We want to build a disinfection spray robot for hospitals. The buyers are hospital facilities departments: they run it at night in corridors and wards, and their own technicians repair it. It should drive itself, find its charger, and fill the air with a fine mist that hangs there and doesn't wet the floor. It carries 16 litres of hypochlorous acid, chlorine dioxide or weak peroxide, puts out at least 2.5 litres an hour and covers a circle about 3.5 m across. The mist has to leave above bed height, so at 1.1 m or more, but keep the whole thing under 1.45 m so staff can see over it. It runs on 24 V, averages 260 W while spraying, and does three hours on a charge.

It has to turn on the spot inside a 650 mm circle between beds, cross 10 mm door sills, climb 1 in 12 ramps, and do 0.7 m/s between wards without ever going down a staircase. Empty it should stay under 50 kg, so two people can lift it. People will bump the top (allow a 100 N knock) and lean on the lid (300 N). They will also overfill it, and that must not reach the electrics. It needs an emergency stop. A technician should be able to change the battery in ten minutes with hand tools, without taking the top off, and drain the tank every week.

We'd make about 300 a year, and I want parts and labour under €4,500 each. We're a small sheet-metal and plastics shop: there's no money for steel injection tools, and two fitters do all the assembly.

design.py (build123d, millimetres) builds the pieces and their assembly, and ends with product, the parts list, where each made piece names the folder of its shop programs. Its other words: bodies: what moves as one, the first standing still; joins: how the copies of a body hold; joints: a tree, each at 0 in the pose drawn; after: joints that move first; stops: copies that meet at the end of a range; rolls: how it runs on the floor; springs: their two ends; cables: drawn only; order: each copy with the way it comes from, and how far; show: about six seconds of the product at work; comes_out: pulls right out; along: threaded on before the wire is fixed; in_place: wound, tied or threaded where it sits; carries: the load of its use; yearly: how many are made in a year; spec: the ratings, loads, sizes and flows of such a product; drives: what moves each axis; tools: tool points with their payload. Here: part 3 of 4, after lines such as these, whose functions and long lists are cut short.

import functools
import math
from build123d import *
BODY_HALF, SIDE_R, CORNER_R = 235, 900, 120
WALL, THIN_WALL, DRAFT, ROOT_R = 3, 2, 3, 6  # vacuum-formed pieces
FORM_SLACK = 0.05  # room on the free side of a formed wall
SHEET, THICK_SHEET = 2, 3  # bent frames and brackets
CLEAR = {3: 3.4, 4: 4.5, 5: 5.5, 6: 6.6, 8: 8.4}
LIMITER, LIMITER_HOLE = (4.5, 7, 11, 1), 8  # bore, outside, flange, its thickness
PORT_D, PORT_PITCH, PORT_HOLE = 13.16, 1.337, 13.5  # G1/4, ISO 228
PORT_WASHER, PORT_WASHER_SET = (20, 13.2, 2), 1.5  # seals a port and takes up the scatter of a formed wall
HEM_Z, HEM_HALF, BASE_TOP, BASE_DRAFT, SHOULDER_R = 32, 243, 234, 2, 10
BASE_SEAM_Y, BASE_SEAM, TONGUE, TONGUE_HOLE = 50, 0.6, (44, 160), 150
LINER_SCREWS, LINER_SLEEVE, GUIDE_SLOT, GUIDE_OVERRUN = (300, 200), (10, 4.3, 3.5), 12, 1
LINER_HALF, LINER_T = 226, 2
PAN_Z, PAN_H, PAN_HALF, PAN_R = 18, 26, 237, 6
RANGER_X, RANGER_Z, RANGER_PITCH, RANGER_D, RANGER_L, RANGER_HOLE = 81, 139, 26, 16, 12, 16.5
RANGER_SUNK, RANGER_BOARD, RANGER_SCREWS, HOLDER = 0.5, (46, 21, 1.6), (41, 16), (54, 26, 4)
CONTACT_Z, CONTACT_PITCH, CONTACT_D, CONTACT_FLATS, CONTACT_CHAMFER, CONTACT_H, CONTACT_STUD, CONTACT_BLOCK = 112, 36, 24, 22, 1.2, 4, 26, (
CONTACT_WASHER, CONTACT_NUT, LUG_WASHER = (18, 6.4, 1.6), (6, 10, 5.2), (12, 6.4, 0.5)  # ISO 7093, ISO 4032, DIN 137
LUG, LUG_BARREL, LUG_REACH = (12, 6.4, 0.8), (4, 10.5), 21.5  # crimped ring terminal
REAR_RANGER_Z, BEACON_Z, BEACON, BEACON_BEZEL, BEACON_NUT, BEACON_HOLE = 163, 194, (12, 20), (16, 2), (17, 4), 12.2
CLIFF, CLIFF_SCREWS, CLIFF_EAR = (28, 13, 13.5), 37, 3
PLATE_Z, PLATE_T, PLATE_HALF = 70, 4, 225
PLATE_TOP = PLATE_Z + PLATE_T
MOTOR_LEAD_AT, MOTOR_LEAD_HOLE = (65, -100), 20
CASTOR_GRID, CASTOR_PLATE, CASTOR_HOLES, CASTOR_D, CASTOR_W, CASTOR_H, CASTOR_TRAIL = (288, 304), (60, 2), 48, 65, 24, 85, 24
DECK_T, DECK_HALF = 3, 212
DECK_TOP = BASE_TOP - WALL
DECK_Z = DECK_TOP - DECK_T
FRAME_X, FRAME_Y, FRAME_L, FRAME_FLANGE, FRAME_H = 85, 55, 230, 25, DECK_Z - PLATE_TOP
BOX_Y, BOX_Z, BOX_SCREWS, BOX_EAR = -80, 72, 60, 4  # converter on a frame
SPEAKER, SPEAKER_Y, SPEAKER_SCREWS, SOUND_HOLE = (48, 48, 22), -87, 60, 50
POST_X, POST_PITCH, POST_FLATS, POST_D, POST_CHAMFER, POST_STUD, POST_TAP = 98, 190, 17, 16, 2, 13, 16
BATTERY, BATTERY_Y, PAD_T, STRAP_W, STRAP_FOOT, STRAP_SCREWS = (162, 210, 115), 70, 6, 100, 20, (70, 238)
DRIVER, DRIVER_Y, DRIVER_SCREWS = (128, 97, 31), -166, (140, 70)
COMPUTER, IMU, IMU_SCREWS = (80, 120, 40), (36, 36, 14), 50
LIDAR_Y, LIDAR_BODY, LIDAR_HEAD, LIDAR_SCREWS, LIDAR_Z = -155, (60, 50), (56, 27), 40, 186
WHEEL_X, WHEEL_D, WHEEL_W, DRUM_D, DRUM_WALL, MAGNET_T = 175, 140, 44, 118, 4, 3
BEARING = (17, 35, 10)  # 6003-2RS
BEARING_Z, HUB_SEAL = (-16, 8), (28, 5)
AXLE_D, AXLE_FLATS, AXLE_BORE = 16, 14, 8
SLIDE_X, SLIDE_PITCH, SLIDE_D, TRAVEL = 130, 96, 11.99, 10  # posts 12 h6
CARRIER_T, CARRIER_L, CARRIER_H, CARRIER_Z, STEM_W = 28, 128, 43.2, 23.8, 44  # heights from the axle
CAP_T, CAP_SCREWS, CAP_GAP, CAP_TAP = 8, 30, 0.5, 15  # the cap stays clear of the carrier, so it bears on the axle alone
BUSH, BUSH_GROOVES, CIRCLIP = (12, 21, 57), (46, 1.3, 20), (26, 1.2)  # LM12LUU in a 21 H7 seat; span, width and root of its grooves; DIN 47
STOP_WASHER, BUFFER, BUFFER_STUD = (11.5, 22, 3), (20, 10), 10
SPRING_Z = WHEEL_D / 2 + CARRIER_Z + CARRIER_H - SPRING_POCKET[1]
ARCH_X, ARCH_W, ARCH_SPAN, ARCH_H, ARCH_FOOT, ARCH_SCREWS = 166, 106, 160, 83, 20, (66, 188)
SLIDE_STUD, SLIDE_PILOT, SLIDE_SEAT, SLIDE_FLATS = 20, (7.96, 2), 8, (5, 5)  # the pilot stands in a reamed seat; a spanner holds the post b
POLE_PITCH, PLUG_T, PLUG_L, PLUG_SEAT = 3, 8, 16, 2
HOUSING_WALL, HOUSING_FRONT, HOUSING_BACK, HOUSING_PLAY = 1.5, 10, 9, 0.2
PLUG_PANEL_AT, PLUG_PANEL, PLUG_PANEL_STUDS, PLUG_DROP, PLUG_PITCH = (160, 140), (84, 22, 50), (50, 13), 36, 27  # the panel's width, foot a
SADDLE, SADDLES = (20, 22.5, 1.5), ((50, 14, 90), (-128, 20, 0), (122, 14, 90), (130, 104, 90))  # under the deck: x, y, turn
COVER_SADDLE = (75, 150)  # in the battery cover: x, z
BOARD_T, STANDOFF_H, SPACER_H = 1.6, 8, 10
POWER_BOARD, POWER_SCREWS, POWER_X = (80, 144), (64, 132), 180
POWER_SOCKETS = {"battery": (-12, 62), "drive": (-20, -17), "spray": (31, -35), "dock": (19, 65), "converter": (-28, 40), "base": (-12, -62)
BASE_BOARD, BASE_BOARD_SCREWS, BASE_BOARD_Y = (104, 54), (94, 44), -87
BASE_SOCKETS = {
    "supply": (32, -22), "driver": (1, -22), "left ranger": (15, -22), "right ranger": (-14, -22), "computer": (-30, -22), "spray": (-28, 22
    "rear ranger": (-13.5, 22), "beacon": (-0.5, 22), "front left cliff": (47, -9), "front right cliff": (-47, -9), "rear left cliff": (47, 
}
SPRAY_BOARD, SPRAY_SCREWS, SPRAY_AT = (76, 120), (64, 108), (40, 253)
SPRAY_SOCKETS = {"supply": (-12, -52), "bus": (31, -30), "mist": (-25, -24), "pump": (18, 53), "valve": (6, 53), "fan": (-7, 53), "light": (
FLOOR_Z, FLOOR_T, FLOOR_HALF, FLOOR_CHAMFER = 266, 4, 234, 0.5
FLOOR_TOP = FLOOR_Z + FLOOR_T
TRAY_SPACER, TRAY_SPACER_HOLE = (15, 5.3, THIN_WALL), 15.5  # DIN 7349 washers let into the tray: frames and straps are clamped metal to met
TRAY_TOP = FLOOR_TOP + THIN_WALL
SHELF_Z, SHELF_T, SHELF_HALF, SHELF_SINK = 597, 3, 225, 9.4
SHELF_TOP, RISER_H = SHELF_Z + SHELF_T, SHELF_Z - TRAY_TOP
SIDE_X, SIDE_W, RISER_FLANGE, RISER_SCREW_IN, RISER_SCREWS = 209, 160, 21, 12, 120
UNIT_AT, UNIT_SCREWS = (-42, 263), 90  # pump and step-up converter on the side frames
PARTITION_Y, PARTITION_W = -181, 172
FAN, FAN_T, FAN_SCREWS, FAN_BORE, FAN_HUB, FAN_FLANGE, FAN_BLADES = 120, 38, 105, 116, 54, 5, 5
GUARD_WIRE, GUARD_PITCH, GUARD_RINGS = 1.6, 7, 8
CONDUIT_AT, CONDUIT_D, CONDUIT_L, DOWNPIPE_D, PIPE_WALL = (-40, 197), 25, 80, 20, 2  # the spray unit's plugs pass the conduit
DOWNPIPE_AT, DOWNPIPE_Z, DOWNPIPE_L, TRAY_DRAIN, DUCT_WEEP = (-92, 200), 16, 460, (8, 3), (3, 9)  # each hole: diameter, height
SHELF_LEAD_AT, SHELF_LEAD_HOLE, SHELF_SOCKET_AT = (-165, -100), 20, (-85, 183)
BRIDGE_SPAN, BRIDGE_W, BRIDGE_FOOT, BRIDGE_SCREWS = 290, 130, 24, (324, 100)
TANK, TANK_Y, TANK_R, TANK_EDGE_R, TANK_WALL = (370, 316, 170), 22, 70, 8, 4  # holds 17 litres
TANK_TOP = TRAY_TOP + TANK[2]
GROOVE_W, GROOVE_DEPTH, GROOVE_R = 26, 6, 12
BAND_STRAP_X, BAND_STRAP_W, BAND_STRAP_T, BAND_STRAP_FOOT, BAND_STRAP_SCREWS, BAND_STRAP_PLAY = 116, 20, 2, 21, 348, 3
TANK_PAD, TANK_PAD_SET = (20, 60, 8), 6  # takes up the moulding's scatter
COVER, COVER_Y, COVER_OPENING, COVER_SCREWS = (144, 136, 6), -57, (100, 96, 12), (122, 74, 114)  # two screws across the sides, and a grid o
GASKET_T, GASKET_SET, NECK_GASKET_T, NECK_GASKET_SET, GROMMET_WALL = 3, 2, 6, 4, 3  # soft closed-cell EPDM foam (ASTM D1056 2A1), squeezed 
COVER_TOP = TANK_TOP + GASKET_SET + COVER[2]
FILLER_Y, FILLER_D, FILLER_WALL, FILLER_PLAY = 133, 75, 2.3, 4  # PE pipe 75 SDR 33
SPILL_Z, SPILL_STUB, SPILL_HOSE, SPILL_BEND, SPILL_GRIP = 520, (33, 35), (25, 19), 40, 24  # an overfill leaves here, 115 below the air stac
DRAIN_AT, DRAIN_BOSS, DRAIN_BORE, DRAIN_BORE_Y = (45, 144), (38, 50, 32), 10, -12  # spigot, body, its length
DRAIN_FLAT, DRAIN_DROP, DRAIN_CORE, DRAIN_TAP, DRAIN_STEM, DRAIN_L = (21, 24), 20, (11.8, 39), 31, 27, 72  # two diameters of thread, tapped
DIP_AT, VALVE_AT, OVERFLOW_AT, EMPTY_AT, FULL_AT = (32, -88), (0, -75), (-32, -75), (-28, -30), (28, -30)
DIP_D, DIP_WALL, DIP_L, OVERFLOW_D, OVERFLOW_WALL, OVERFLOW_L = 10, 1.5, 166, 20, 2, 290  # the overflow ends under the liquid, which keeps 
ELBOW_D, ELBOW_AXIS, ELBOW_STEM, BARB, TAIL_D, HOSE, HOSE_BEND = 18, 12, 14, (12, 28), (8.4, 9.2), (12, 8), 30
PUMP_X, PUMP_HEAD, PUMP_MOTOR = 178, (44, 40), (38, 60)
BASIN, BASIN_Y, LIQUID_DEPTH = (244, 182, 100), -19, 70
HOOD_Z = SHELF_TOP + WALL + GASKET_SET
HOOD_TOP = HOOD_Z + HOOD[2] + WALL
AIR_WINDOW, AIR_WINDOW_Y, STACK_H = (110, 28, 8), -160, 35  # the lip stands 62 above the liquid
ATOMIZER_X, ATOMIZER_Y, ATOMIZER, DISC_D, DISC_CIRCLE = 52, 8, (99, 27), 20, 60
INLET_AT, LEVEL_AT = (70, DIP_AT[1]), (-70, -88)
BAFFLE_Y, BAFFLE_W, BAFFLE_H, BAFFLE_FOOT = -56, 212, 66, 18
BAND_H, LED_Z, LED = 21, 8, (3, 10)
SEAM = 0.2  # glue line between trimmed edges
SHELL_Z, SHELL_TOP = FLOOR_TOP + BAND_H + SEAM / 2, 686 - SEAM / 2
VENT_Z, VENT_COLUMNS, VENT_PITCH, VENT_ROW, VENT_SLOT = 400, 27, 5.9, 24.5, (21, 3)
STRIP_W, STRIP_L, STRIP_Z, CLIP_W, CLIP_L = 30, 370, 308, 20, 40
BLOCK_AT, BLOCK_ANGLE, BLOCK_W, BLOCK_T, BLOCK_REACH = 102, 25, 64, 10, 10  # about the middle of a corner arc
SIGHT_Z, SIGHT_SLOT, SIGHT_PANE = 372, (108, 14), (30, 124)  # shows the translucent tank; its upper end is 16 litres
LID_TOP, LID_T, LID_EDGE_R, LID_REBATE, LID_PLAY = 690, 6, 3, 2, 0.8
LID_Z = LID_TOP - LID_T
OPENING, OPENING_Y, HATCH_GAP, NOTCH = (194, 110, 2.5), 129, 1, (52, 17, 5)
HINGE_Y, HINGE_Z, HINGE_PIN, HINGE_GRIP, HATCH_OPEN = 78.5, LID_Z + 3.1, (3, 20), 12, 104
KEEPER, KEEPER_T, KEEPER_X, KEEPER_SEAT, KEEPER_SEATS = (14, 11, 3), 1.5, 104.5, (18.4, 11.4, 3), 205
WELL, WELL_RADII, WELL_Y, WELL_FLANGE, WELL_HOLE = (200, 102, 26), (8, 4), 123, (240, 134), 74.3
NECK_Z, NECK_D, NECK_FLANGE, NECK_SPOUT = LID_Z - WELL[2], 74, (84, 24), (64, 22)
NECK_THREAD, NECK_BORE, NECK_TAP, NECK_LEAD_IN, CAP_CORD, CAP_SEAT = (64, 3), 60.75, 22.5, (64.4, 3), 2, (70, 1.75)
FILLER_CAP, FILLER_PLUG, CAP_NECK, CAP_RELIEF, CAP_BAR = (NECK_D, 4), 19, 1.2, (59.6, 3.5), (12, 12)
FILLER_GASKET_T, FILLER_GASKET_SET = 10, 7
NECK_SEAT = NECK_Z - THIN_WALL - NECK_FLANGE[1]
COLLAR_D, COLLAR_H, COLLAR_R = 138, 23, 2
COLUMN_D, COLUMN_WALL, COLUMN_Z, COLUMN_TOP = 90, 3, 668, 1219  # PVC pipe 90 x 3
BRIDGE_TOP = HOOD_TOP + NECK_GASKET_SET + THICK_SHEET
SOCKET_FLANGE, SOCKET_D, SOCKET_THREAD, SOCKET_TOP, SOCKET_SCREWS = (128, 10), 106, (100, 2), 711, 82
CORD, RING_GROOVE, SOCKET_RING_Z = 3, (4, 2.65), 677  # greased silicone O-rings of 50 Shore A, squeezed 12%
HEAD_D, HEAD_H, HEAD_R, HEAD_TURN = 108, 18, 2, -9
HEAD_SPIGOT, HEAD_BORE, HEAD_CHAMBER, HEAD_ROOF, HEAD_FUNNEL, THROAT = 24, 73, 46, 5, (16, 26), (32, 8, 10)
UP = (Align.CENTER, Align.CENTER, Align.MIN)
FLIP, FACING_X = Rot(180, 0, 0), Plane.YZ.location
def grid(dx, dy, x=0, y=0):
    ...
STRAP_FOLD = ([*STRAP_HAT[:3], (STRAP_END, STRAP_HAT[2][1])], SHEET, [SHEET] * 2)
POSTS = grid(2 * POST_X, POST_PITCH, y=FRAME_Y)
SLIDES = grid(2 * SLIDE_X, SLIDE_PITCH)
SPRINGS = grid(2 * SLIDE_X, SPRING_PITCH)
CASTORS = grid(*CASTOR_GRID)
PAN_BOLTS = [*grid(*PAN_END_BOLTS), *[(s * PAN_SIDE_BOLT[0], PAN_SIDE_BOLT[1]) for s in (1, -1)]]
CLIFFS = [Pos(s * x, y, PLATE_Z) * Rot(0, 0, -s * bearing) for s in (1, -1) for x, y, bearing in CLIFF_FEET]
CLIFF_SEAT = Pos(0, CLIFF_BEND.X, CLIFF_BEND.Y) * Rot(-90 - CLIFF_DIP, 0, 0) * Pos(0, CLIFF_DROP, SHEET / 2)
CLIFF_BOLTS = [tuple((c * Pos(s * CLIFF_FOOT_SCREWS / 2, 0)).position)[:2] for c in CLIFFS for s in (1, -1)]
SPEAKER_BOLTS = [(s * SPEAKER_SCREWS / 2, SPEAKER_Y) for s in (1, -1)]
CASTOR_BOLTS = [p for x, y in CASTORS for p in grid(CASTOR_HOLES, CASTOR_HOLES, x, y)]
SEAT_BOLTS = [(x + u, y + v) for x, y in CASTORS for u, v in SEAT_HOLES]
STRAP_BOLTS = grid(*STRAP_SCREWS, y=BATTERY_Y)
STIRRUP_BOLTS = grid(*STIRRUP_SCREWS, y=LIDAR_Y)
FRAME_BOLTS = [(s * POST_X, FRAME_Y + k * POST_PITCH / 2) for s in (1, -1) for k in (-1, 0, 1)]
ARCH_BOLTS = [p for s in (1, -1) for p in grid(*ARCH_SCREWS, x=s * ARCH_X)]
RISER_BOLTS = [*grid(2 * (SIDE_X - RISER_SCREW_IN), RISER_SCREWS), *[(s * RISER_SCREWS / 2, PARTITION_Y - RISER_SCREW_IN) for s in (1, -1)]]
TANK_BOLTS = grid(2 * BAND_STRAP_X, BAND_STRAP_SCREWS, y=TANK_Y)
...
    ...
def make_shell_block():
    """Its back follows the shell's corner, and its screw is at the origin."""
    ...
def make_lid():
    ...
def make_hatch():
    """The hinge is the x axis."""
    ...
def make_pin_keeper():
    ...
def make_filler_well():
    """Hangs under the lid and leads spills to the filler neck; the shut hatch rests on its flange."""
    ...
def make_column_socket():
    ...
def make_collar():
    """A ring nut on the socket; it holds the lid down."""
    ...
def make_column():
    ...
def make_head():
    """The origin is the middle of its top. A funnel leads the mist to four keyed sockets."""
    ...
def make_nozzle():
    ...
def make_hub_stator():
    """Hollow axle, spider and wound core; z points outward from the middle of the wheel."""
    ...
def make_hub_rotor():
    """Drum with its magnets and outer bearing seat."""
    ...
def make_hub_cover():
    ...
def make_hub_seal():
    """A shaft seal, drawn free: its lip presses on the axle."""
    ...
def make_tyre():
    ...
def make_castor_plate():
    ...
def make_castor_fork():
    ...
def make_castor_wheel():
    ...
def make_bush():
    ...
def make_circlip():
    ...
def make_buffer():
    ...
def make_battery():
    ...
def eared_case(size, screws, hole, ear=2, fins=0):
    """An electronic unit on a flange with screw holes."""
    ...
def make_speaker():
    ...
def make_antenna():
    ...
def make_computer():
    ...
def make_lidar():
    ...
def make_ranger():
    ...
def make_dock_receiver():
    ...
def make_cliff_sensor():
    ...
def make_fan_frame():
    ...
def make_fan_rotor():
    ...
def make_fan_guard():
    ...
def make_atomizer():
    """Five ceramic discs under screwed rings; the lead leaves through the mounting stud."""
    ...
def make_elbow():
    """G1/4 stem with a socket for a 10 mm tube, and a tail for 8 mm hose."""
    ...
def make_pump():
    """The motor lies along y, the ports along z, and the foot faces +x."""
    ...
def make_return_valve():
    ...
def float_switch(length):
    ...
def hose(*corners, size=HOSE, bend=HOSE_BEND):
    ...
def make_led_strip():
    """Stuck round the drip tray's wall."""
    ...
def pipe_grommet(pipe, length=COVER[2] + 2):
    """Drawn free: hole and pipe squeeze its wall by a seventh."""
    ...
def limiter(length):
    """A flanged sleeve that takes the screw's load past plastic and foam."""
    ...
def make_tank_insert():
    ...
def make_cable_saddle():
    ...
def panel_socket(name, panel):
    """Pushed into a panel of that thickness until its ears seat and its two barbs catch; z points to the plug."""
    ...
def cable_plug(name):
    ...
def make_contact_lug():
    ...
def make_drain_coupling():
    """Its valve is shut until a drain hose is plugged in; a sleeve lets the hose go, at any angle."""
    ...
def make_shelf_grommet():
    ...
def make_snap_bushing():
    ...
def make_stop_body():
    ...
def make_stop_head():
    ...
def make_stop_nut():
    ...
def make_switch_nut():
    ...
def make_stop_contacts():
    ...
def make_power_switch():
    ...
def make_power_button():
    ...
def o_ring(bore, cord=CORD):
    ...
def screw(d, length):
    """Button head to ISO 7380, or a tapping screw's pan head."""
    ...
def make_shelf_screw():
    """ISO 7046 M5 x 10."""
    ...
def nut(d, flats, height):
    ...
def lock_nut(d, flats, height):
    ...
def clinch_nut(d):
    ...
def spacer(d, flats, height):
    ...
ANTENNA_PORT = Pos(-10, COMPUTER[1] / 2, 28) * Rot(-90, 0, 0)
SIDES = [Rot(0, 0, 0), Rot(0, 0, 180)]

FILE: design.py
CARRIERS = [s * Pos(SLIDE_X, 0, WHEEL_D / 2) for s in SIDES]
HUBS = [s * Pos(WHEEL_X, 0, WHEEL_D / 2) * Rot(0, 90, 0) for s in SIDES]
BUSHES = [c * Pos(0, s * SLIDE_PITCH / 2, CARRIER_Z + CARRIER_H / 2) for c in CARRIERS for s in (1, -1)]
SWIVELS = [Pos(x, y, CASTOR_H) * Rot(0, 0, -90) for x, y in CASTORS]
FRAMES = [Pos(0, FRAME_Y, PLATE_TOP) * s * Pos(FRAME_X, 0) for s in SIDES]
BOX_PLACE = FRAMES[1] * Pos(SHEET / 2, BOX_Y, BOX_Z) * FACING_X
ARCH_TOP = PLATE_TOP + ARCH_H + SHEET
POWER_PLACE, COMPUTER_PLACE = (Pos(s * POWER_X, 0, ARCH_TOP - SHEET + STANDOFF_H) for s in (1, -1))
BASE_BOARD_PLACE = Pos(0, BASE_BOARD_Y, PLATE_TOP + SPACER_H)
STRAP_TOP = PLATE_TOP + STRAP_FOLD[0][2][1] + SHEET / 2
RISERS = [s * Pos(SIDE_X, 0, TRAY_TOP) for s in SIDES]
UNITS = [r * Pos(-SHEET / 2, *UNIT_AT) * SIDES[1] * FACING_X for r in RISERS]
SPRAY_PLACE = RISERS[1] * Pos(SHEET / 2 - STANDOFF_H, *SPRAY_AT) * SIDES[1] * FACING_X
DUCT_PLACE = Pos(0, PARTITION_Y + SHEET / 2, TRAY_TOP) * SIDES[1] * Rot(90, 0, 0)
FAN_PLACE = Pos(0, PARTITION_Y - SHEET / 2, VENT_Z) * Rot(90, 0, 0)
BASIN_FLOOR = SHELF_TOP + WALL - BASIN[2]
DRAIN_PLACE = Pos(*DRAIN_AT, TRAY_TOP) * Pos(0, DRAIN_FLAT[0], -DRAIN_DROP) * Rot(-90, 0, 0)
SPILL_RUN = Vector(DOWNPIPE_AT) - Vector(0, FILLER_Y)
FILLER_PLACE = Pos(0, FILLER_Y) * Rot(0, 0, SPILL_RUN.get_angle(Vector(0, 1)))  # y points to the downpipe
LINER_Z = DECK_TOP + LINER_SLEEVE[2]
TONGUES = [b * Pos(0, -TONGUE_HOLE) for b in BRACKETS[:2]]
PUMP_Z, PUMP_PORT = TRAY_TOP + UNIT_AT[1], PUMP_HEAD[0] / 2 + 1
HEAD_PLACE = Pos(0, 0, COLUMN_TOP + HEAD_H) * Rot(0, 0, HEAD_TURN)
CONTACT_BACK = -WALL - sag(CONTACT_BLOCK[0]) - CONTACT_BLOCK[2]
TERMINALS = [c * Pos(0, 0, CONTACT_BACK) * Rot(0, 180, 0) for c in CONTACTS]  # z runs inward along each stud, and x to the left
LUGS = [t * Pos(0, 0, CONTACT_WASHER[2] + CONTACT_NUT[2]) for t in TERMINALS]
COVER_SADDLE_PLACE = on_base(*COVER_SADDLE, rear=True) * Pos(0, 0, -WALL - sag(SADDLE[0])) * Rot(0, 0, 90)
PORTS = {**{name: Pos(*PLUG_PANEL_AT, DECK_Z) * place for name, place in PANEL_PORTS.items()}, "Shell": Pos(*SHELF_SOCKET_AT, SHELF_TOP)}
PLUGS = {name: place * Pos(0, 0, PLUG_SEAT) for name, place in PORTS.items()}
BUTTON_NUT = SHEET - WALL - FORM_SLACK - sag(29)
PORT_TOP, PORT_BOTTOM = HOOD_TOP + PORT_WASHER_SET, BASIN_FLOOR - WALL - PORT_WASHER_SET
DIP_Z, FLOAT_Z = COVER_TOP + PORT_WASHER_SET, COVER_TOP - COVER[2] - PORT_WASHER_SET
ATOMIZER_Z, LEVEL_Z = BASIN_FLOOR + PORT_WASHER_SET, HOOD_TOP - WALL - PORT_WASHER_SET
ATOMIZERS = [(s * ATOMIZER_X, ATOMIZER_Y) for s in (1, -1)]
EAR = 2


def at(points, z, turn=Rot()):
    return [Pos(x, y, z) * turn for x, y in points]


def pair(place, pitch, z):
    return [place * Pos(0, s * pitch / 2, z) for s in (1, -1)]


if __name__ == "__main__":
    castor_seat, castor_plate, castor_fork, castor_wheel = make_castor_seat(), make_castor_plate(), make_castor_fork(), make_castor_wheel()
    stator, rotor, hub_cover, tyre = make_hub_stator(), make_hub_rotor(), make_hub_cover(), make_tyre()
    inner_ring, outer_ring, hub_seal, encoder = ring(22.8, BEARING[0], BEARING[2]), ring(BEARING[1], 23, BEARING[2]), make_hub_seal(), ring(58, 46, 6)
    spring_post, carrier, axle_cap, bush, buffer, spring = make_spring_post(), make_wheel_carrier(), make_axle_cap(), make_bush(), make_buffer(), make_spring()
    stop_washer, wheel_arch, base_frame, slot_post = ring(STOP_WASHER[1], STOP_WASHER[0], STOP_WASHER[2]), make_wheel_arch(), make_base_frame(), make_slot_post()
    ranger, holder, contact, side_frame, tank_strap = make_ranger(), make_ranger_holder(), make_charging_contact(), make_side_frame(), make_tank_strap()
    standoff, insert, port_nut, elbow, atomizer = ring(4.2, 3, STANDOFF_H), make_tank_insert(), nut(PORT_D, 17, 5), make_elbow(), make_atomizer()
    light_band, joint_strip, band_clip, shell_block, nozzle = make_light_band(), make_joint_strip(), make_band_clip(), make_shell_block(), make_nozzle()
    snap_bushing, shelf_grommet, pin_keeper, hinge_pin = make_snap_bushing(), make_shelf_grommet(), make_pin_keeper(), Cylinder(HINGE_PIN[0] / 2, HINGE_PIN[1], align=UP)
    long_limiter, saddle, tongue, stud = limiter(2 * WALL + GASKET_SET), make_cable_saddle(), make_seam_tongue(), Cylinder(4 / 2, 12, align=UP)
    circlip, cover_bracket, cliff_sensor, tank_pad = make_circlip(), make_cover_bracket(), make_cliff_sensor(), make_tank_pad()
    cliff_bracket, lug, tray_spacer = make_cliff_bracket(), make_contact_lug(), ring(*TRAY_SPACER)
    spill_hose = hose((0, sum(SPILL_STUB) - SPILL_GRIP, 0), (0, SPILL_RUN.length, 0), (0, SPILL_RUN.length, DOWNPIPE_Z + DOWNPIPE_L - SPILL_GRIP - SPILL_Z), size=SPILL_HOSE, bend=SPILL_BEND)
    suction_hose = hose((DIP_AT[0] + BARB[0] - PUMP_X, 0, DIP_Z + ELBOW_AXIS - PUMP_Z), (0, 0, DIP_Z + ELBOW_AXIS - PUMP_Z), (0, 0, -PUMP_PORT))
    delivery_hose = hose((INLET_AT[0] + BARB[0] - PUMP_X, 0, PORT_TOP + ELBOW_AXIS - PUMP_Z), (0, 0, PORT_TOP + ELBOW_AXIS - PUMP_Z), (0, 0, PUMP_PORT))

    assembly = Compound(children=[
        Pos(0, 0, PLATE_Z) * make_chassis_plate(),  # Chassis plate-1
        *[p * castor_seat for p in at(CASTORS, PLATE_TOP)],  # Castor seat
        *[p * screw(6, 16) for p in at(SEAT_BOLTS, PLATE_Z, FLIP)],  # Seat screw
        *[p * clinch_nut(5) for p in at(ARCH_BOLTS + STRAP_BOLTS, PLATE_Z, FLIP)],  # Chassis nut
        *[p * castor_plate for p in SWIVELS],  # Castor plate
        *[p * castor_fork for p in SWIVELS],  # Castor fork
        *[p * castor_wheel for p in SWIVELS],  # Castor wheel
        *[p * screw(6, 12) for p in at(CASTOR_BOLTS, CASTOR_H - CASTOR_PLATE[1], FLIP)],  # Castor screw
        *[p * snap_bushing for p in at([(s * MOTOR_LEAD_AT[0], MOTOR_LEAD_AT[1]) for s in (1, -1)], PLATE_TOP)],  # Snap bushing
        *[p * base_frame for p in FRAMES],  # Base frame
        *[p * clinch_nut(5) for p in at(FRAME_BOLTS, PLATE_TOP + SHEET)],  # Frame nut
        *[p * clinch_nut(8) for p in at(POSTS, DECK_Z - SHEET, FLIP)],  # Slot nut
        *[p * screw(5, 10) for p in at(FRAME_BOLTS, PLATE_Z, FLIP)],  # Frame screw
        *[p * spring_post for p in at(SLIDES, PLATE_TOP + ARCH_H / 2)],  # Spring post
        *[p * lock_nut(8, 13, 6.8) for p in at(SLIDES, PLATE_Z, FLIP) + at(SLIDES, ARCH_TOP)],  # Post nut
        *[p * stop_washer for p in at(SLIDES, PLATE_TOP)],  # Stop washer
        *[p * carrier for p in CARRIERS],  # Wheel carrier
        *[p * bush for p in BUSHES],  # Bush
        *[p * Pos(0, 0, s * (BUSH_GROOVES[0] - BUSH_GROOVES[1]) / 2) * circlip for p in BUSHES for s in (1, -1)],  # Circlip
        *[p * Pos(0, 0, CARRIER_Z + CARRIER_H) * buffer for p in CARRIERS],  # Buffer
        *[p * Pos(0, 0, -AXLE_FLATS / 2) * axle_cap for p in CARRIERS],  # Axle cap
        *[p * screw(6, 20) for c in CARRIERS for p in pair(c * FLIP, CAP_SCREWS, AXLE_FLATS / 2 + CAP_T)],  # Cap screw
        *[p * stator for p in HUBS],  # Hub stator
        *[p * Pos(0, 0, -1) * encoder for p in HUBS],  # Hub encoder
        *[p * Pos(0, 0, z) * inner_ring for p in HUBS for z in BEARING_Z],  # Hub bearing inner ring
        *[p * Pos(0, 0, z) * outer_ring for p in HUBS for z in BEARING_Z],  # Hub bearing outer ring
        *[p * rotor for p in HUBS],  # Hub rotor
        *[p * hub_cover for p in HUBS],  # Hub cover
        *[p * Pos(0, 0, -WHEEL_W / 2) * hub_seal for p in HUBS],  # Hub seal
        *[p * tyre for p in HUBS],  # Tyre
        *[p * spring for p in at(SPRINGS, SPRING_Z)],  # Spring
        *[s * Pos(ARCH_X, 0, PLATE_TOP) * wheel_arch for s in SIDES],  # Wheel arch
        *[p * screw(5, 10) for p in at(ARCH_BOLTS, PLATE_TOP + SHEET)],  # Arch screw
        *[b * p * standoff for b in (POWER_PLACE, COMPUTER_PLACE) for p in at(grid(*POWER_SCREWS), -STANDOFF_H)],  # Standoff
        *[SPRAY_PLACE * p * standoff for p in at(grid(*SPRAY_SCREWS), -STANDOFF_H)],  # Standoff
        POWER_PLACE * make_power_board(),  # Power board-1
        COMPUTER_PLACE * make_computer(),  # Computer-1
        COMPUTER_PLACE * ANTENNA_PORT * make_antenna(),  # Antenna-1
        *[BASE_BOARD_PLACE * p * spacer(3, 5.5, SPACER_H) for p in at(grid(*BASE_BOARD_SCREWS), -SPACER_H)],  # Board spacer
        BASE_BOARD_PLACE * make_base_board(),  # Base board-1
        SPRAY_PLACE * make_spray_board(),  # Spray board-1
        *[b * p * screw(3, 6) for b, g in ((POWER_PLACE, POWER_SCREWS), (COMPUTER_PLACE, POWER_SCREWS), (BASE_BOARD_PLACE, BASE_BOARD_SCREWS), (SPRAY_PLACE, SPRAY_SCREWS)) for p in at(grid(*g), BOARD_T)],  # Board screw
        Pos(0, BATTERY_Y, PLATE_TOP) * make_battery(),  # Battery-1
        Pos(0, BATTERY_Y, PLATE_TOP + BATTERY[2]) * make_battery_pad(),  # Battery pad-1
        Pos(0, BATTERY_Y, PLATE_TOP) * make_battery_strap(),  # Battery strap-1
        Pos(0, BATTERY_Y, PLATE_TOP) * make_battery_gate(),  # Battery gate-1
        *[p * screw(5, 10) for p in at(STRAP_BOLTS, PLATE_TOP + SHEET)],  # Strap screw
        Pos(0, DRIVER_Y, PLATE_TOP) * eared_case(DRIVER, grid(*DRIVER_SCREWS), CLEAR[4], fins=9),  # Motor driver-1
        *[p * screw(4, 8) for p in at(grid(*DRIVER_SCREWS, y=DRIVER_Y), PLATE_TOP + EAR)],  # Driver screw
        Pos(0, SPEAKER_Y, PLATE_Z) * FLIP * make_speaker(),  # Speaker-1
        BOX_PLACE * eared_case((46, 46, 24), [(0, s * BOX_SCREWS / 2) for s in (1, -1)], CLEAR[4], BOX_EAR, fins=6),  # Step-down converter-1
        Pos(0, 0, STRAP_TOP) * eared_case(IMU, [(s * IMU_SCREWS / 2, 0) for s in (1, -1)], CLEAR[4], BOX_EAR),  # Inertial sensor-1
        *[p * screw(4, 8) for p in at(SPEAKER_BOLTS, PLATE_Z - WALL, FLIP)],  # Speaker screw
        *[p * stud for p in pair(BOX_PLACE, BOX_SCREWS, -SHEET) + pair(Rot(0, 0, 90), IMU_SCREWS, STRAP_TOP - SHEET) + at(DECK_STUDS, DECK_TOP, FLIP)],  # Case stud
        *[p * lock_nut(4, 7, 3.2) for p in pair(BOX_PLACE, BOX_SCREWS, BOX_EAR) + pair(Rot(0, 0, 90), IMU_SCREWS, STRAP_TOP + BOX_EAR) + at(DECK_STUDS, DECK_Z - SHEET, FLIP)],  # Case nut
        *[c * cliff_bracket for c in CLIFFS],  # Cliff bracket
        *[p * screw(3, 5) for p in at(CLIFF_BOLTS, PLATE_Z - SHEET, FLIP)],  # Cliff bracket screw
        *[c * CLIFF_SEAT * cliff_sensor for c in CLIFFS],  # Cliff sensor
        *[c * CLIFF_SEAT * Pos(s * CLIFF_SCREWS / 2, 0, CLIFF_EAR) * screw(3, 6) for c in CLIFFS for s in (1, -1)],  # Cliff screw
        *[p * spacer(4, 7, PLATE_Z - PAN_Z - THIN_WALL) for p in at(PAN_BOLTS, PLATE_Z, FLIP)],  # Pan spacer
        Pos(0, 0, PAN_Z + PAN_H) * FLIP * make_belly_pan(),  # Belly pan-1
        *[p * screw(4, 8) for p in at(PAN_BOLTS, PAN_Z, FLIP)],  # Pan screw
        Pos(0, 0, DECK_Z) * make_deck(),  # Deck-1
        *[p * clinch_nut(4) for p in at(STIRRUP_BOLTS, DECK_TOP) + at(grid(*LINER_SCREWS), DECK_Z, FLIP)],  # Deck nut
        *[p * saddle for p in [Pos(x, y, DECK_Z) * Rot(0, 0, turn) for x, y, turn in SADDLES] + [COVER_SADDLE_PLACE]],  # Cable saddle
        *[p * cover_bracket for p in BRACKETS],  # Cover bracket
        *[p * Pos(0, 0, -SHEET) * FLIP * clinch_nut(4) for p in BRACKETS],  # Bracket nut
        Pos(*PLUG_PANEL_AT, DECK_Z) * make_plug_panel(),  # Plug panel-1
        PORTS["Signal"] * panel_socket("Signal", SHEET),  # Signal socket-1
        PORTS["Cover"] * panel_socket("Cover", SHEET),  # Cover socket-1
        PORTS["Spray"] * panel_socket("Spray", SHEET),  # Spray socket-1
        PORTS["Shell"] * panel_socket("Shell", SHELF_T),  # Shell socket-1
        PLUGS["Signal"] * cable_plug("Signal"),  # Signal plug-1
        PLUGS["Cover"] * cable_plug("Cover"),  # Cover plug-1
        PLUGS["Spray"] * cable_plug("Spray"),  # Spray plug-1
        PLUGS["Shell"] * cable_plug("Shell"),  # Shell plug-1
        Pos(0, LIDAR_Y, DECK_Z) * FLIP * make_lidar_bracket(),  # Lidar bracket-1
        Pos(0, LIDAR_Y, LIDAR_Z) * make_lidar(),  # Lidar-1
        *[p * screw(4, 8) for p in at(grid(LIDAR_SCREWS, LIDAR_SCREWS, y=LIDAR_Y), LIDAR_Z - THICK_SHEET, FLIP) + at(STIRRUP_BOLTS, DECK_Z - THICK_SHEET, FLIP)],  # Lidar screw
        *[p * slot_post for p in at(POSTS, DECK_TOP)],  # Slot post
        Pos(0, 0, HEM_Z) * make_base_shell(),  # Base shell-1
        *[p * tongue for p in TONGUES],  # Seam tongue
        Pos(0, 0, HEM_Z) * make_battery_cover(),  # Battery cover-1
        *[p * screw(4, 12) for p in PANEL_SCREWS],  # Panel screw
        BEACON_PLACE * make_dock_receiver(),  # Dock receiver-1
        BEACON_PLACE * Pos(0, 0, -WALL - sag(BEACON_NUT[0] + 3)) * FLIP * nut(BEACON[0], *BEACON_NUT),  # Dock receiver nut-1
        *[p * holder for p in RANGERS],  # Ranger holder
        *[p * Pos(0, 0, -RANGER_SUNK - RANGER_L) * ranger for p in RANGERS],  # Ranger
        *[r * p * screw(2.2, 6.5) for r in RANGERS for p in at(grid(*RANGER_SCREWS)[::3], -RANGER_SUNK - RANGER_L - RANGER_BOARD[2], FLIP)],  # Ranger screw
        *[p * contact for p in CONTACTS],  # Charging contact
        CONTACT_PLACE * Pos(0, 0, CONTACT_BACK) * make_contact_block(),  # Contact block-1
        *[p * ring(*CONTACT_WASHER) for p in TERMINALS],  # Contact washer
        *[p * Pos(0, 0, CONTACT_WASHER[2]) * nut(*CONTACT_NUT) for p in TERMINALS],  # Contact nut
        *[p * lug for p in LUGS],  # Contact lug
        *[p * Pos(0, 0, LUG[2]) * ring(*LUG_WASHER) for p in LUGS],  # Lug washer
        *[p * Pos(0, 0, LUG[2] + LUG_WASHER[2]) * lock_nut(*CONTACT_NUT) for p in LUGS],  # Lug nut
        Pos(0, 0, LINER_Z) * make_slot_liner(),  # Slot liner-1
        *[p * ring(*LINER_SLEEVE) for p in at(grid(*LINER_SCREWS), DECK_TOP)],  # Liner sleeve
        *[p * screw(4, 12) for p in at(grid(*LINER_SCREWS), LINER_Z + LINER_T)],  # Liner screw
        Pos(*DRAIN_AT, LINER_Z + LINER_T + SEAM / 2) * make_drain_chute(),  # Drain chute-1
        Pos(0, 0, FLOOR_Z) * make_floor_plate(),  # Floor plate-1
        *[p * clinch_nut(5) for p in at(TANK_BOLTS, FLOOR_Z, FLIP)],  # Floor nut
        Pos(0, 0, FLOOR_TOP) * make_drip_tray(),  # Drip tray-1
        *[p * tray_spacer for p in at(RISER_BOLTS + TANK_BOLTS, FLOOR_TOP)],  # Tray spacer
        Pos(0, 0, FLOOR_TOP + LED_Z + LED[1]) * FLIP * make_led_strip(),  # LED strip-1
        *[p * screw(8, 16) for p in at(POSTS, FLOOR_TOP)],  # Post screw
        Pos(*CONDUIT_AT, DECK_Z - 2) * make_conduit(),  # Conduit-1
        Pos(*DOWNPIPE_AT, DOWNPIPE_Z) * make_downpipe(),  # Downpipe-1
        Pos(*DRAIN_AT, FLOOR_TOP) * pipe_grommet(DRAIN_BOSS[1], FLOOR_T + 1),  # Drain grommet-1
        *[p * side_frame for p in RISERS],  # Side frame
        Pos(0, PARTITION_Y, TRAY_TOP) * make_partition(),  # Partition-1
        *[p * clinch_nut(5) for xy in RISER_BOLTS for p in at([xy], TRAY_TOP + SHEET) + at([xy], SHELF_Z - SHEET, FLIP)],  # Riser nut
        *[p * screw(5, 12) for p in at(RISER_BOLTS, FLOOR_Z, FLIP)],  # Riser screw
        FAN_PLACE * make_fan_frame(),  # Fan frame-1
        FAN_PLACE * make_fan_rotor(),  # Fan rotor-1
        *[FAN_PLACE * p * clinch_nut(4) for p in at(grid(FAN_SCREWS, FAN_SCREWS), -SHEET, FLIP)],  # Fan nut
        *[FAN_PLACE * p * screw(4, 45) for p in at(grid(FAN_SCREWS, FAN_SCREWS), FAN_T + GUARD_WIRE)],  # Fan screw
        FAN_PLACE * Pos(0, 0, FAN_T) * make_fan_guard(),  # Fan guard-1
        FAN_PLACE * Pos(0, 0, SEAM / 2) * make_intake_duct(),  # Intake duct-1
        DUCT_PLACE * make_air_duct(),  # Air duct-1
        *[DUCT_PLACE * p * clinch_nut(4) for p in at(DUCT_BOLTS, -SHEET, FLIP)],  # Duct nut
        *[DUCT_PLACE * p * screw(4, 8) for p in at(DUCT_BOLTS, THIN_WALL)],  # Duct screw
        Pos(0, TANK_Y, TANK_TOP - TANK[2] / 2) * make_tank(),  # Tank-1
        *[Pos(s * BAND_STRAP_X, TANK_Y, TRAY_TOP) * tank_strap for s in (1, -1)],  # Tank strap
        *[p * tank_pad for p in at(grid(2 * BAND_STRAP_X, TANK[1] - TANK_PAD[1] - 3 * TANK_EDGE_R, y=TANK_Y), TANK_TOP - GROOVE_DEPTH)],  # Tank pad
        *[p * screw(5, 12) for p in at(TANK_BOLTS, TRAY_TOP + BAND_STRAP_T)],  # Tank screw

        *[p * insert for p in at(COVER_BOLTS, TANK_TOP)],  # Tank insert
        Pos(0, COVER_Y, TANK_TOP) * make_cover_gasket(),  # Cover gasket-1
        Pos(0, COVER_Y, COVER_TOP - COVER[2]) * make_tank_cover(),  # Tank cover-1
        *[p * long_limiter for p in at(COVER_BOLTS, COVER_TOP) + at(HOOD_BOLTS, HOOD_Z + WALL + FORM_SLACK)],  # Flange sleeve
        *[p * screw(4, 16) for p in at(COVER_BOLTS, COVER_TOP + LIMITER[3])],  # Cover screw
        FILLER_PLACE * Pos(0, 0, TANK_TOP - TANK_WALL) * make_filler_pipe(),  # Filler pipe-1
        FILLER_PLACE * Pos(0, SPILL_STUB[0], SPILL_Z) * Rot(-90, 0, 0) * make_spill_stub(),  # Spill stub-1
        FILLER_PLACE * Pos(0, 0, SPILL_Z) * spill_hose,  # Spill hose-1
        Pos(0, FILLER_Y, NECK_Z) * make_filler_neck(),  # Filler neck-1
        Pos(0, FILLER_Y, NECK_SEAT - FILLER_GASKET_T) * make_filler_gasket(),  # Filler gasket-1
        Pos(0, FILLER_Y, NECK_Z) * make_filler_cap(),  # Filler cap-1
        Pos(0, FILLER_Y, NECK_Z - CAP_SEAT[1] / 2) * o_ring(63, CAP_CORD),  # Filler O-ring-1
        *[p * elbow for p in (Pos(*DIP_AT, DIP_Z), Pos(*INLET_AT, PORT_TOP))],  # Elbow
        Pos(*DIP_AT, DIP_Z - ELBOW_STEM + DIP_D - DIP_L) * make_dip_tube(),  # Dip tube-1
        Pos(*EMPTY_AT, FLOAT_Z) * float_switch(160),  # Empty switch-1
        Pos(*FULL_AT, FLOAT_Z) * float_switch(32),  # Full switch-1
        Pos(*LEVEL_AT, LEVEL_Z) * float_switch(100),  # Basin switch-1
        *[p * port_nut for p in at([DIP_AT], COVER_TOP - COVER[2], FLIP) + at([EMPTY_AT, FULL_AT], COVER_TOP) + at([INLET_AT], HOOD_TOP - WALL, FLIP) + at([LEVEL_AT], PORT_TOP)],  # Port nut
        *[p * port_nut for p in at([VALVE_AT], BASIN_FLOOR) + at(ATOMIZERS, PORT_BOTTOM, FLIP)],  # Port nut
        *[p * ring(*PORT_WASHER) for p in at([INLET_AT, LEVEL_AT], PORT_TOP, FLIP) + at([VALVE_AT, *ATOMIZERS], PORT_BOTTOM)],  # Port washer
        *[p * ring(*PORT_WASHER) for p in at([DIP_AT], DIP_Z, FLIP) + at([EMPTY_AT, FULL_AT], FLOAT_Z) + at([LEVEL_AT], LEVEL_Z) + at(ATOMIZERS, ATOMIZER_Z, FLIP)],  # Port washer
        Pos(*VALVE_AT, COVER_TOP) * pipe_grommet(DIP_D),  # Valve grommet-1
        Pos(*OVERFLOW_AT, COVER_TOP) * pipe_grommet(OVERFLOW_D),  # Overflow grommet-1
        Pos(*DRAIN_AT, TRAY_TOP) * make_drain_boss(),  # Drain boss-1
        DRAIN_PLACE * make_drain_coupling(),  # Drain coupling-1
        Pos(PUMP_X, DIP_AT[1], PUMP_Z) * make_pump(),  # Pump-1
        Pos(PUMP_X, DIP_AT[1], PUMP_Z) * suction_hose,  # Suction hose-1
        Pos(PUMP_X, DIP_AT[1], PUMP_Z) * delivery_hose,  # Delivery hose-1
        UNITS[1] * eared_case((70, 74, 32), [(0, s * UNIT_SCREWS / 2) for s in (1, -1)], CLEAR[4], fins=10),  # Step-up converter-1
        *[p * FLIP * clinch_nut(4) for u in UNITS for p in pair(u, UNIT_SCREWS, -SHEET)],  # Unit nut
        *[p * screw(4, 8) for u in UNITS for p in pair(u, UNIT_SCREWS, EAR)],  # Unit screw
        Pos(0, 0, SHELF_Z) * make_shelf(),  # Shelf-1
        *[p * clinch_nut(4) for p in at(HOOD_BOLTS, SHELF_Z, FLIP) + [b * Pos(0, 0, -SHELF_T) * FLIP for b in BLOCKS]],  # Shelf nut
        *[p * clinch_nut(5) for p in at(grid(*BRIDGE_SCREWS), SHELF_Z, FLIP)],  # Foot nut
        *[p * shelf_grommet for p in at([SHELF_LEAD_AT, (PUMP_X, DIP_AT[1])], SHELF_TOP)],  # Shelf grommet
        *[p * make_shelf_screw() for p in at(RISER_BOLTS, SHELF_TOP)],  # Shelf screw
        Pos(0, 0, SHELF_TOP + WALL) * make_basin(),  # Basin-1
        Pos(0, AIR_WINDOW_Y, SHELF_TOP) * make_air_stack(),  # Air stack-1
        Pos(*OVERFLOW_AT, BASIN_FLOOR + LIQUID_DEPTH - OVERFLOW_L) * make_overflow_pipe(),  # Overflow pipe-1
        Pos(*VALVE_AT, PORT_BOTTOM) * make_return_valve(),  # Return valve-1
        *[p * atomizer for p in at(ATOMIZERS, ATOMIZER_Z)],  # Atomizer
        Pos(0, 0, SHELF_TOP + WALL) * make_hood_gasket(),  # Hood gasket-1
        Pos(0, 0, HOOD_Z) * make_hood(),  # Hood-1
        *[p * screw(4, 16) for p in at(HOOD_BOLTS, HOOD_Z + WALL + FORM_SLACK + LIMITER[3])],  # Hood screw
        Pos(0, BAFFLE_Y, HOOD_TOP - WALL) * make_baffle(),  # Baffle-1
        Pos(0, 0, HOOD_TOP - WALL) * FLIP * make_splash_plate(),  # Splash plate-1
        Pos(0, 0, HOOD_TOP) * make_neck_gasket(),  # Neck gasket-1
        Pos(0, 0, SHELF_TOP) * make_column_bridge(),  # Column bridge-1
        *[p * screw(5, 10) for p in at(grid(*BRIDGE_SCREWS), SHELF_TOP + THICK_SHEET)],  # Bridge screw
        *[p * clinch_nut(4) for p in at(grid(SOCKET_SCREWS, SOCKET_SCREWS), BRIDGE_TOP - THICK_SHEET, FLIP)],  # Bridge nut
        Pos(0, 0, BRIDGE_TOP) * make_column_socket(),  # Column socket-1
        *[p * screw(4, 16) for p in at(grid(SOCKET_SCREWS, SOCKET_SCREWS), BRIDGE_TOP + SOCKET_FLANGE[1])],  # Socket screw
        Pos(0, 0, SOCKET_RING_Z) * o_ring(89.5),  # Socket O-ring-1
        Pos(0, 0, SHELL_Z) * make_front_shell(),  # Front shell-1
        on_side(0, VENT_Z, BODY_HALF - WALL) * make_intake_filter(),  # Intake filter-1
        Pos(0, 0, SHELL_Z) * SIDES[1] * make_rear_shell(),  # Rear shell-1
        on_side(0, SIGHT_Z - SIGHT_PANE[1] / 2, BODY_HALF - 2 * WALL - sag(SIGHT_PANE[0]), rear=True) * make_sight_pane(),  # Sight pane-1
        *[s * Pos(BODY_HALF - 2 * WALL - sag(STRIP_W), 0, STRIP_Z) * FACING_X * joint_strip for s in SIDES],  # Joint strip
        *[s * Pos(0, 0, FLOOR_TOP) * light_band for s in SIDES],  # Light band
        *[Rot(0, 0, 90 * k) * Pos(BODY_HALF - 2 * WALL - sag(CLIP_W), 0, FLOOR_Z) * FACING_X * band_clip for k in range(4)],  # Band clip
        *[p * shell_block for p in BLOCKS],  # Shell block
        *[p * Pos(0, 0, BLOCK_T) * screw(4, 16) for p in BLOCKS],  # Block screw
        CUP_PLACE * make_stop_cup(),  # Stop cup-1
        STOP_PLACE * make_stop_body(),  # Stop button body-1
        STOP_PLACE * make_stop_head(),  # Stop button head-1
        STOP_PLACE * Pos(0, 0, SHEET - WALL) * make_stop_nut(),  # Stop button nut-1
        STOP_PLACE * make_stop_contacts(),  # Stop button contacts-1
        SWITCH_PLACE * make_power_switch(),  # Power switch-1
        SWITCH_PLACE * make_power_button(),  # Power button-1
        SWITCH_PLACE * Pos(0, 0, BUTTON_NUT) * make_switch_nut(),  # Power switch nut-1
        Pos(0, 0, LID_Z) * make_lid(),  # Lid-1
        Pos(0, HINGE_Y, HINGE_Z) * make_hatch(),  # Hatch-1
        *[Pos(0, HINGE_Y, HINGE_Z) * s * Pos(OPENING[0] / 2 - HATCH_GAP - HINGE_GRIP, 0) * Rot(0, 90, 0) * hinge_pin for s in SIDES],  # Hinge pin
        *[Pos(s * KEEPER_X, HINGE_Y, LID_Z) * pin_keeper for s in (1, -1)],  # Pin keeper
        Pos(0, WELL_Y, LID_Z) * make_filler_well(),  # Filler well-1
        Pos(0, 0, LID_TOP) * make_collar(),  # Collar-1
        Pos(0, 0, COLUMN_Z) * make_column(),  # Column-1
        HEAD_PLACE * make_head(),  # Head-1
        Pos(0, 0, COLUMN_TOP - HEAD_SPIGOT / 2) * o_ring(79.5),  # Head O-ring-1
        *[HEAD_PLACE * p * nozzle for p in NOZZLE_PLACES],  # Nozzle
    ])


def n(name, first, last=None):
    """Copies 1 to first, or first to last."""
    return [f"{name}-{k}" for k in (range(first, last + 1) if last else range(1, first + 1))]


def made(name, material, finish, **more):
    return {name: {"folder": name.lower().replace(" ", "_"), "material": material, "finish": finish, **more}}


def bought(name, material, finish, grams, *threads, **more):
    return {"bought": name, "material": material, "finish": finish, "grams": grams, **({"threads": list(threads)} if threads else {}), **more}


def thread(male, d, pitch, z0, z1, x=0, y=0):
    return {"male": male, "d": d, "pitch": pitch, "from": [x, y, z0], "to": [x, y, z1]}


def port(z):
    return thread(True, PORT_D, PORT_PITCH, 0, z)


def point(place, *local):
    return tuple((place * Pos(*local)).position)


def way(place, sign=1):
    return list(Plane(place).z_dir * sign)


ABOVE, BELOW, LEFT, RIGHT, FRONT, REAR = [0, 0, 1], [0, 0, -1], [1, 0, 0], [-1, 0, 0], [0, -1, 0], [0, 1, 0]


def put(copies, side=None, travel=25):
    return {"put": [copies] if isinstance(copies, str) else copies, **({"from": side, "travel": travel} if side else {})}


def group(name, steps, side, travel):
    return [{"group": name, "steps": steps}, put("@" + name, side, travel)]


def ranger_steps(k):
    inward = way(RANGERS[k - 1], -1)
    return group(f"ranger {k}", [put(f"Ranger holder-{k}"), put(f"Ranger-{k}", inward), put(n("Ranger screw", 2 * k - 1, 2 * k), inward)], inward, 60)


def cliff_steps(k):
    outward = way(CLIFFS[k - 1] * CLIFF_SEAT)
    return group(f"cliff sensor {k}", [put(f"Cliff bracket-{k}"), put(f"Cliff sensor-{k}", outward), put(n("Cliff screw", 2 * k - 1, 2 * k), outward)], BELOW, 80)


def hub_fixed(k):
    return [f"Hub stator-{k}", f"Hub encoder-{k}", *n("Hub bearing inner ring", 2 * k - 1, 2 * k)]


def hub_turning(k):
    return [f"Hub rotor-{k}", f"Hub cover-{k}", f"Hub seal-{k}", f"Tyre-{k}", *n("Hub bearing outer ring", 2 * k - 1, 2 * k)]


def bends(d, corners):
    """Points and directions along straight runs that are joined by bends of over three diameters."""
    p = [Vector(c) for c in corners]
    runs = [(b - a).normalized() for a, b in zip(p, p[1:])]
    spots = [(p[0], runs[0])]
    for corner, a, b in zip(p[1:], runs, runs[1:]):
        reach = 3.3 * d * math.tan(math.radians(a.get_angle(b)) / 2)
        spots += [(corner - a * reach, a), (corner + b * reach, b)]
    return [["frame", list(s), list(r)] for s, r in [*spots, (p[-1], runs[-1])]]


def lead(d, finish, start, *moves):
    """A cable from start; each move names the coordinates that change."""
    corners = [dict(zip("xyz", start))]
    for move in moves:
        corners.append({**corners[-1], **move})
    return {"d": d, "finish": finish + " rubber", "through": bends(d, [(c["x"], c["y"], c["z"]) for c in corners])}


def to(spot, axes):
    return {a: v for a, v in zip("xyz", spot) if a in axes}


def motor_lead(body, s):
    """Three phases, Hall sensors and encoder in one sheath, with a loop for the suspension."""
    x, y = s * MOTOR_LEAD_AT[0], MOTOR_LEAD_AT[1]
    loop = [[body, [s * (SLIDE_X - CARRIER_T / 2 + 2), 0, WHEEL_D / 2], [-s, 0, 0]], [body, [s * 92, 0, 61], [-s * 0.8, 0, -0.6]], ["frame", [s * 42, -40, 42], [0, -1, 0]]]
    return {"d": 6, "finish": "black rubber", "through": loop + bends(6, [(s * 50, -74, 42), (x, y, 42), (x, y, 130), (s * 46, -140, 130), (s * 46, -140, DRIVER_TOP)])}


def cliff_lead(k, corner, *moves):
    """From the sensor's lower edge along the pan's floor, and up beside a motor lead."""
    start, bend = (point(CLIFFS[k - 1] * CLIFF_SEAT, 0, CLIFF[1] / 2 + run, CLIFF[2] / 2) for run in (0, 11))
    socket = BASE[f"{corner} cliff"]
    return lead(3, "grey", start, to(bend, "xyz"), *moves, to(socket, "xy"), to(socket, "z"))


def panel_lead(d, socket, x, y, end):
    """From the base board over the battery, through the left frame and under the battery's wires to the plug panel."""
    return lead(d, "grey", BASE[socket], Z(213), Y(y), X(x), Y(40), {"y": 65, "z": end[2]}, Y(95), {"x": end[0], "y": 115}, to(end, "y"))


def cover_lead(finish, start, dy, dz, *moves):
    """From a unit in the battery cover into the sheath of its service loop."""
    end = Vector(SHEATH_END) + (0, dy, dz)
    return lead(3, finish, start, *moves, to(end - (12, 0, 0), "xyz"), to(end, "x"))


def socket_end(name, x=0):
    return point(PORTS[name], x, 0, -HOUSING_BACK)


def plug_end(name, x=0):
    return point(PLUGS[name], x, 0, PLUG_L)


X, Y, Z = (lambda v: {"x": v}), (lambda v: {"y": v}), (lambda v: {"z": v})
PLUG_H = 7
POLES = (("red", 3.6), ("black", -3.6))  # the pins of an XT60
POWER = {name: point(POWER_PLACE, *xy, BOARD_T + PLUG_H) for name, xy in POWER_SOCKETS.items()}
BASE = {name: point(BASE_BOARD_PLACE, *xy, BOARD_T + PLUG_H) for name, xy in BASE_SOCKETS.items()}
SPRAY = {name: point(SPRAY_PLACE, *xy, BOARD_T + PLUG_H) for name, xy in SPRAY_SOCKETS.items()}
LANES = [{"x": CONDUIT_AT[0] + dx, "y": CONDUIT_AT[1] + dy} for dx, dy in ((0, 6), (-4, -0.5), (3, -6))]
DRIVER_TOP, BATTERY_TOP, COMPUTER_END = PLATE_TOP + DRIVER[2], PLATE_TOP + BATTERY[2], COMPUTER[1] / 2
RANGER_PLUGS = [point(r, 0, 0, -RANGER_SUNK - RANGER_L - 7) for r in RANGERS]
LUG_ENDS = [point(place, LUG_REACH, 0, (LUG_BARREL[0] - LUG[2]) / 2) for place in LUGS]
SHEATH_END = point(COVER_SADDLE_PLACE, 0, -10, -SADDLE[1] / 2)
BEACON_PLUG = point(BEACON_PLACE, 0, 0, -BEACON[1])
STOP_PLUG, SWITCH_PLUG = point(STOP_PLACE, -9.85, 0, -40), point(SWITCH_PLACE, 0, 0, -37)

HUB_MOTOR = "brushless hub motor 5.5 inch, 24 V 150 W, 5 N m rated, 13 peak, Hall sensors, 1024-line encoder, 6003-2RS bearings"
CASTOR = "swivel castor, top plate 60 x 60, 65 x 24 polyurethane, 85 high, 50 kg"
FAN_NAME = "axial fan 120 x 120 x 38 with brushless motor, 12 V 7 W, 185 m3/h, IP55, speed input and tacho output"
STOP_NAME = "emergency stop button 22 mm, 40 mm head, twist release, 2 NC"
SWITCH_NAME = "panel push button 22 mm, latching, flush, 5 A"
BEACON_NAME = "infrared sensor for the dock's beacon, 38 kHz, M12 barrel, 5 V 0.01 W"
STEEL, ALU, WHITE, GREY, BLACK, NATURAL = "mild steel S235", "aluminium 5052-H32", "#f2f2f4 plastic", "#b6bab4 plastic", "black plastic", "#e6e3d8 plastic"
HANDS = (("left", 1, 1), ("right", 2, -1))
CORNERS = list(enumerate(("front left", "rear left", "front right", "rear right"), 1))
SCREWS = {  # thread lock on all: a dry nylon patch (DIN 267-28), as a liquid one cracks ABS
    "M3x5": ["Cliff bracket"], "M3x6": ["Board", "Cliff"], "M4x8": ["Driver", "Speaker", "Pan", "Lidar", "Duct", "Unit"], "M4x12": ["Liner", "Panel"], "M4x16": ["Cover", "Hood", "Socket", "Block"],
    "M4x45": ["Fan"], "M5x10": ["Frame", "Arch", "Strap", "Bridge"], "M5x12": ["Riser", "Tank"], "M6x12": ["Castor"], "M6x16": ["Seat"], "M6x20": ["Cap"], "M8x16": ["Post"],
}
CLINCH_NUTS = {4: ["Deck", "Duct", "Fan", "Unit", "Shelf", "Bridge", "Bracket"], 5: ["Chassis", "Frame", "Floor", "Riser", "Foot"]}

product = {
    "name": "Hospital disinfection spray robot",
    "yearly": 300,
    "pieces": {
        **made("Chassis plate", STEEL, "black paint"),
        **made("Base frame", STEEL, "dark grey paint"),
        **made("Wheel arch", STEEL, "dark grey paint"),
        **made("Battery strap", STEEL, "dark grey paint"),
        **made("Battery gate", STEEL, "dark grey paint"),
        **made("Cover bracket", STEEL, "dark grey paint"),
        **made("Cliff bracket", STEEL, "black paint"),
        **made("Plug panel", STEEL, "dark grey paint"),
        **made("Castor seat", "aluminium 6063-T6", "aluminium"),
        **made("Lidar bracket", STEEL, "dark grey paint"),
        **made("Spring post", "hardened shaft steel", "ground steel", threads=[thread(True, 8, 1.25, s * (ARCH_H / 2 + SLIDE_PILOT[1]), s * (ARCH_H / 2 + SLIDE_STUD)) for s in (1, -1)]),
        **made("Wheel carrier", "aluminium 6061-T6", "aluminium"),
        **made("Axle cap", STEEL, "zinc steel"),
        **made("Spring", "spring steel", "blackened steel"),
        **made("Battery pad", "foam", "black foam"),
        **made("Deck", ALU, "aluminium"),
        **made("Slot post", "free-cutting steel 11SMnPb30", "black paint", threads=[thread(True, 8, 1.25, -DECK_T, -POST_STUD), thread(False, 8, 1.25, FLOOR_Z - DECK_TOP, FLOOR_Z - DECK_TOP - POST_TAP)]),
        **made("Belly pan", "ABS", BLACK),
        **made("Base shell", "ABS", WHITE),
        **made("Battery cover", "ABS", WHITE),
        **made("Seam tongue", "ABS", WHITE),
        **made("Slot liner", "ABS", "#10123c plastic"),
        **made("Drain chute", "ABS", BLACK),
        **made("Ranger holder", "PA12", BLACK),
        **made("Charging contact", "brass C360", "nickel", threads=[thread(True, 6, 1, -WALL, -CONTACT_STUD)]),
        **made("Contact block", "phenolic laminate", "#5a3a22 plastic"),
        **made("Power board", "FR4", "green plastic"),
        **made("Base board", "FR4", "green plastic"),
        **made("Spray board", "FR4", "green plastic"),
        **made("Floor plate", ALU, "black paint"),
        **made("Drip tray", "ABS", WHITE),
        **made("Side frame", ALU, "aluminium"),
        **made("Partition", ALU, "aluminium"),
        **made("Air duct", "ABS", BLACK),
        **made("Intake duct", "ABS", BLACK),
        **made("Intake filter", "foam", "black foam"),
        **made("Shelf", ALU, "aluminium"),
        **made("Conduit", "PVC", BLACK),
        **made("Downpipe", "PVC", BLACK),
        **made("Column bridge", STEEL, "dark grey paint"),
        **made("Tank", "HDPE", NATURAL),
        **made("Tank strap", "stainless steel 304", "stainless steel"),
        **made("Tank cover", "PP", GREY),
        **made("Cover gasket", "foam", "black foam"),
        **made("Filler pipe", "HDPE", NATURAL),
        **made("Spill stub", "HDPE", NATURAL),
        **made("Drain boss", "HDPE", BLACK),
        **made("Tank pad", "foam", "black foam"),
        **made("Filler neck", "PVC", GREY, threads=[thread(False, *NECK_THREAD, -NECK_LEAD_IN[1], -NECK_TAP)]),
        **made("Filler gasket", "foam", "black foam"),
        **made("Filler cap", "PP", "#2a56b8 plastic", threads=[thread(True, *NECK_THREAD, -CAP_NECK - CAP_RELIEF[1], -FILLER_PLUG)]),
        **made("Dip tube", "PP", NATURAL),
        **made("Overflow pipe", "PP", GREY),
        **made("Basin", "PP", GREY),
        **made("Air stack", "PP", GREY),
        **made("Hood", "PP", GREY),
        **made("Hood gasket", "foam", "black foam"),
        **made("Neck gasket", "foam", "black foam"),
        **made("Baffle", "PP", GREY),
        **made("Splash plate", "PP", GREY),
        **made("Front shell", "ABS", WHITE),
        **made("Rear shell", "ABS", WHITE),
        **made("Light band", "acrylic", "#8fc4ff plastic"),
        **made("Joint strip", "ABS", WHITE),
        **made("Band clip", "acrylic", "clear"),
        **made("Sight pane", "acrylic", "clear"),
        **made("Shell block", "ABS", WHITE),
        **made("Stop cup", "PA12", "yellow plastic"),
        **made("Lid", "ABS", GREY),
        **made("Hatch", "ABS", GREY),
        **made("Pin keeper", "ABS", GREY),
        **made("Filler well", "ABS", "dark grey plastic"),
        **made("Column socket", "PVC", GREY, threads=[thread(True, *SOCKET_THREAD, SOCKET_TOP - BRIDGE_TOP, LID_TOP - BRIDGE_TOP - 2)]),
        **made("Collar", "PVC", GREY, threads=[thread(False, *SOCKET_THREAD, 0, COLLAR_H)]),
        **made("Column", "PVC", WHITE),
        **made("Head", "PVC", WHITE),
        **made("Nozzle", "PVC", WHITE),
        "Hub stator": bought(HUB_MOTOR, "steel", "steel", 1150),
        "Hub encoder": bought(HUB_MOTOR, "FR4", "green plastic", 10),
        "Hub bearing inner ring": bought(HUB_MOTOR, "steel", "steel", 12),
        "Hub bearing outer ring": bought(HUB_MOTOR, "steel", "steel", 27),
        "Hub rotor": bought(HUB_MOTOR, "steel", "blackened steel", 950),
        "Hub cover": bought(HUB_MOTOR, "aluminium", "aluminium", 115),
        "Hub seal": bought(HUB_MOTOR, "rubber NBR", "black rubber", 4),
        "Tyre": bought(HUB_MOTOR, "polyurethane", "dark grey rubber", 225),
        "Castor plate": bought(CASTOR, "zinc steel", "zinc steel", 86),
        "Castor fork": bought(CASTOR, "zinc steel", "zinc steel", 108),
        "Castor wheel": bought(CASTOR, "polyurethane", "grey", 70),
        "Bush": bought("sealed linear ball bush LM12LUU, 12 x 21 x 57, 657 N", "bearing steel", "ground steel", 80),
        "Circlip": bought("shaft circlip DIN 471 21 x 1.2, groove 20 x 1.3", "spring steel", "blackened steel", 1.6, flexible=True),
        "Buffer": bought("rubber buffer 20 x 10, stud M6 x 10", "rubber NR", "black rubber", 9, thread(True, 6, 1, 0, -BUFFER_STUD)),
        "Stop washer": bought("rubber washer 11.5 x 22 x 3", "rubber NBR", "black rubber", 1),
        "Snap bushing": bought("nylon snap bushing for a 20 mm hole, 4 mm panel", "PA6", BLACK, 1),
        "Shelf grommet": bought("rubber grommet for a 20 mm hole, 20 x 15, 3 mm panel", "rubber", "black rubber", 1.7),
        "Battery": bought("lithium-ion battery pack 7S, 24 V 41 Ah, with 60 A fuse, protection board and thermistor", "ABS", "#2a56b8 plastic", 7000),
        "Motor driver": bought("dual hub servo driver 24 V, 2 x 15 A rated, 30 A peak, with dynamic brake and its resistors, RS-485", "aluminium", "black paint", 420),
        "Computer": bought("fanless navigation computer 12 V 15 W, Wi-Fi and 4G", "aluminium", "dark grey paint", 520, {"male": False, "d": 6.35, "pitch": 0.706, "from": point(ANTENNA_PORT, 0, 0, 0), "to": point(ANTENNA_PORT, 0, 0, -8)}),
        "Antenna": bought("Wi-Fi and 4G stub antenna, SMA", "ABS", BLACK, 8, thread(True, 6.35, 0.706, 0, -6)),
        "Speaker": bought("boxed loudspeaker 48 x 48, 8 ohm, 3 W", "ABS", BLACK, 45),
        "Step-down converter": bought("potted DC-DC converter 24 V to 12 V, 5 A", "aluminium", "aluminium", 90),
        "Step-up converter": bought("potted DC-DC converter 24 V to 36 V, 6 A", "aluminium", "aluminium", 290),
        "Inertial sensor": bought("nine-axis inertial sensor module 5 V 0.2 W", "aluminium", "#c0281e paint", 30),

        "Lidar": bought("lidar 905 nm, 270 degrees, 20 m, 12 V 4 W", "PC", BLACK, 230, *[thread(False, 4, 0.7, 0, 8, *xy) for xy in grid(LIDAR_SCREWS, LIDAR_SCREWS)]),
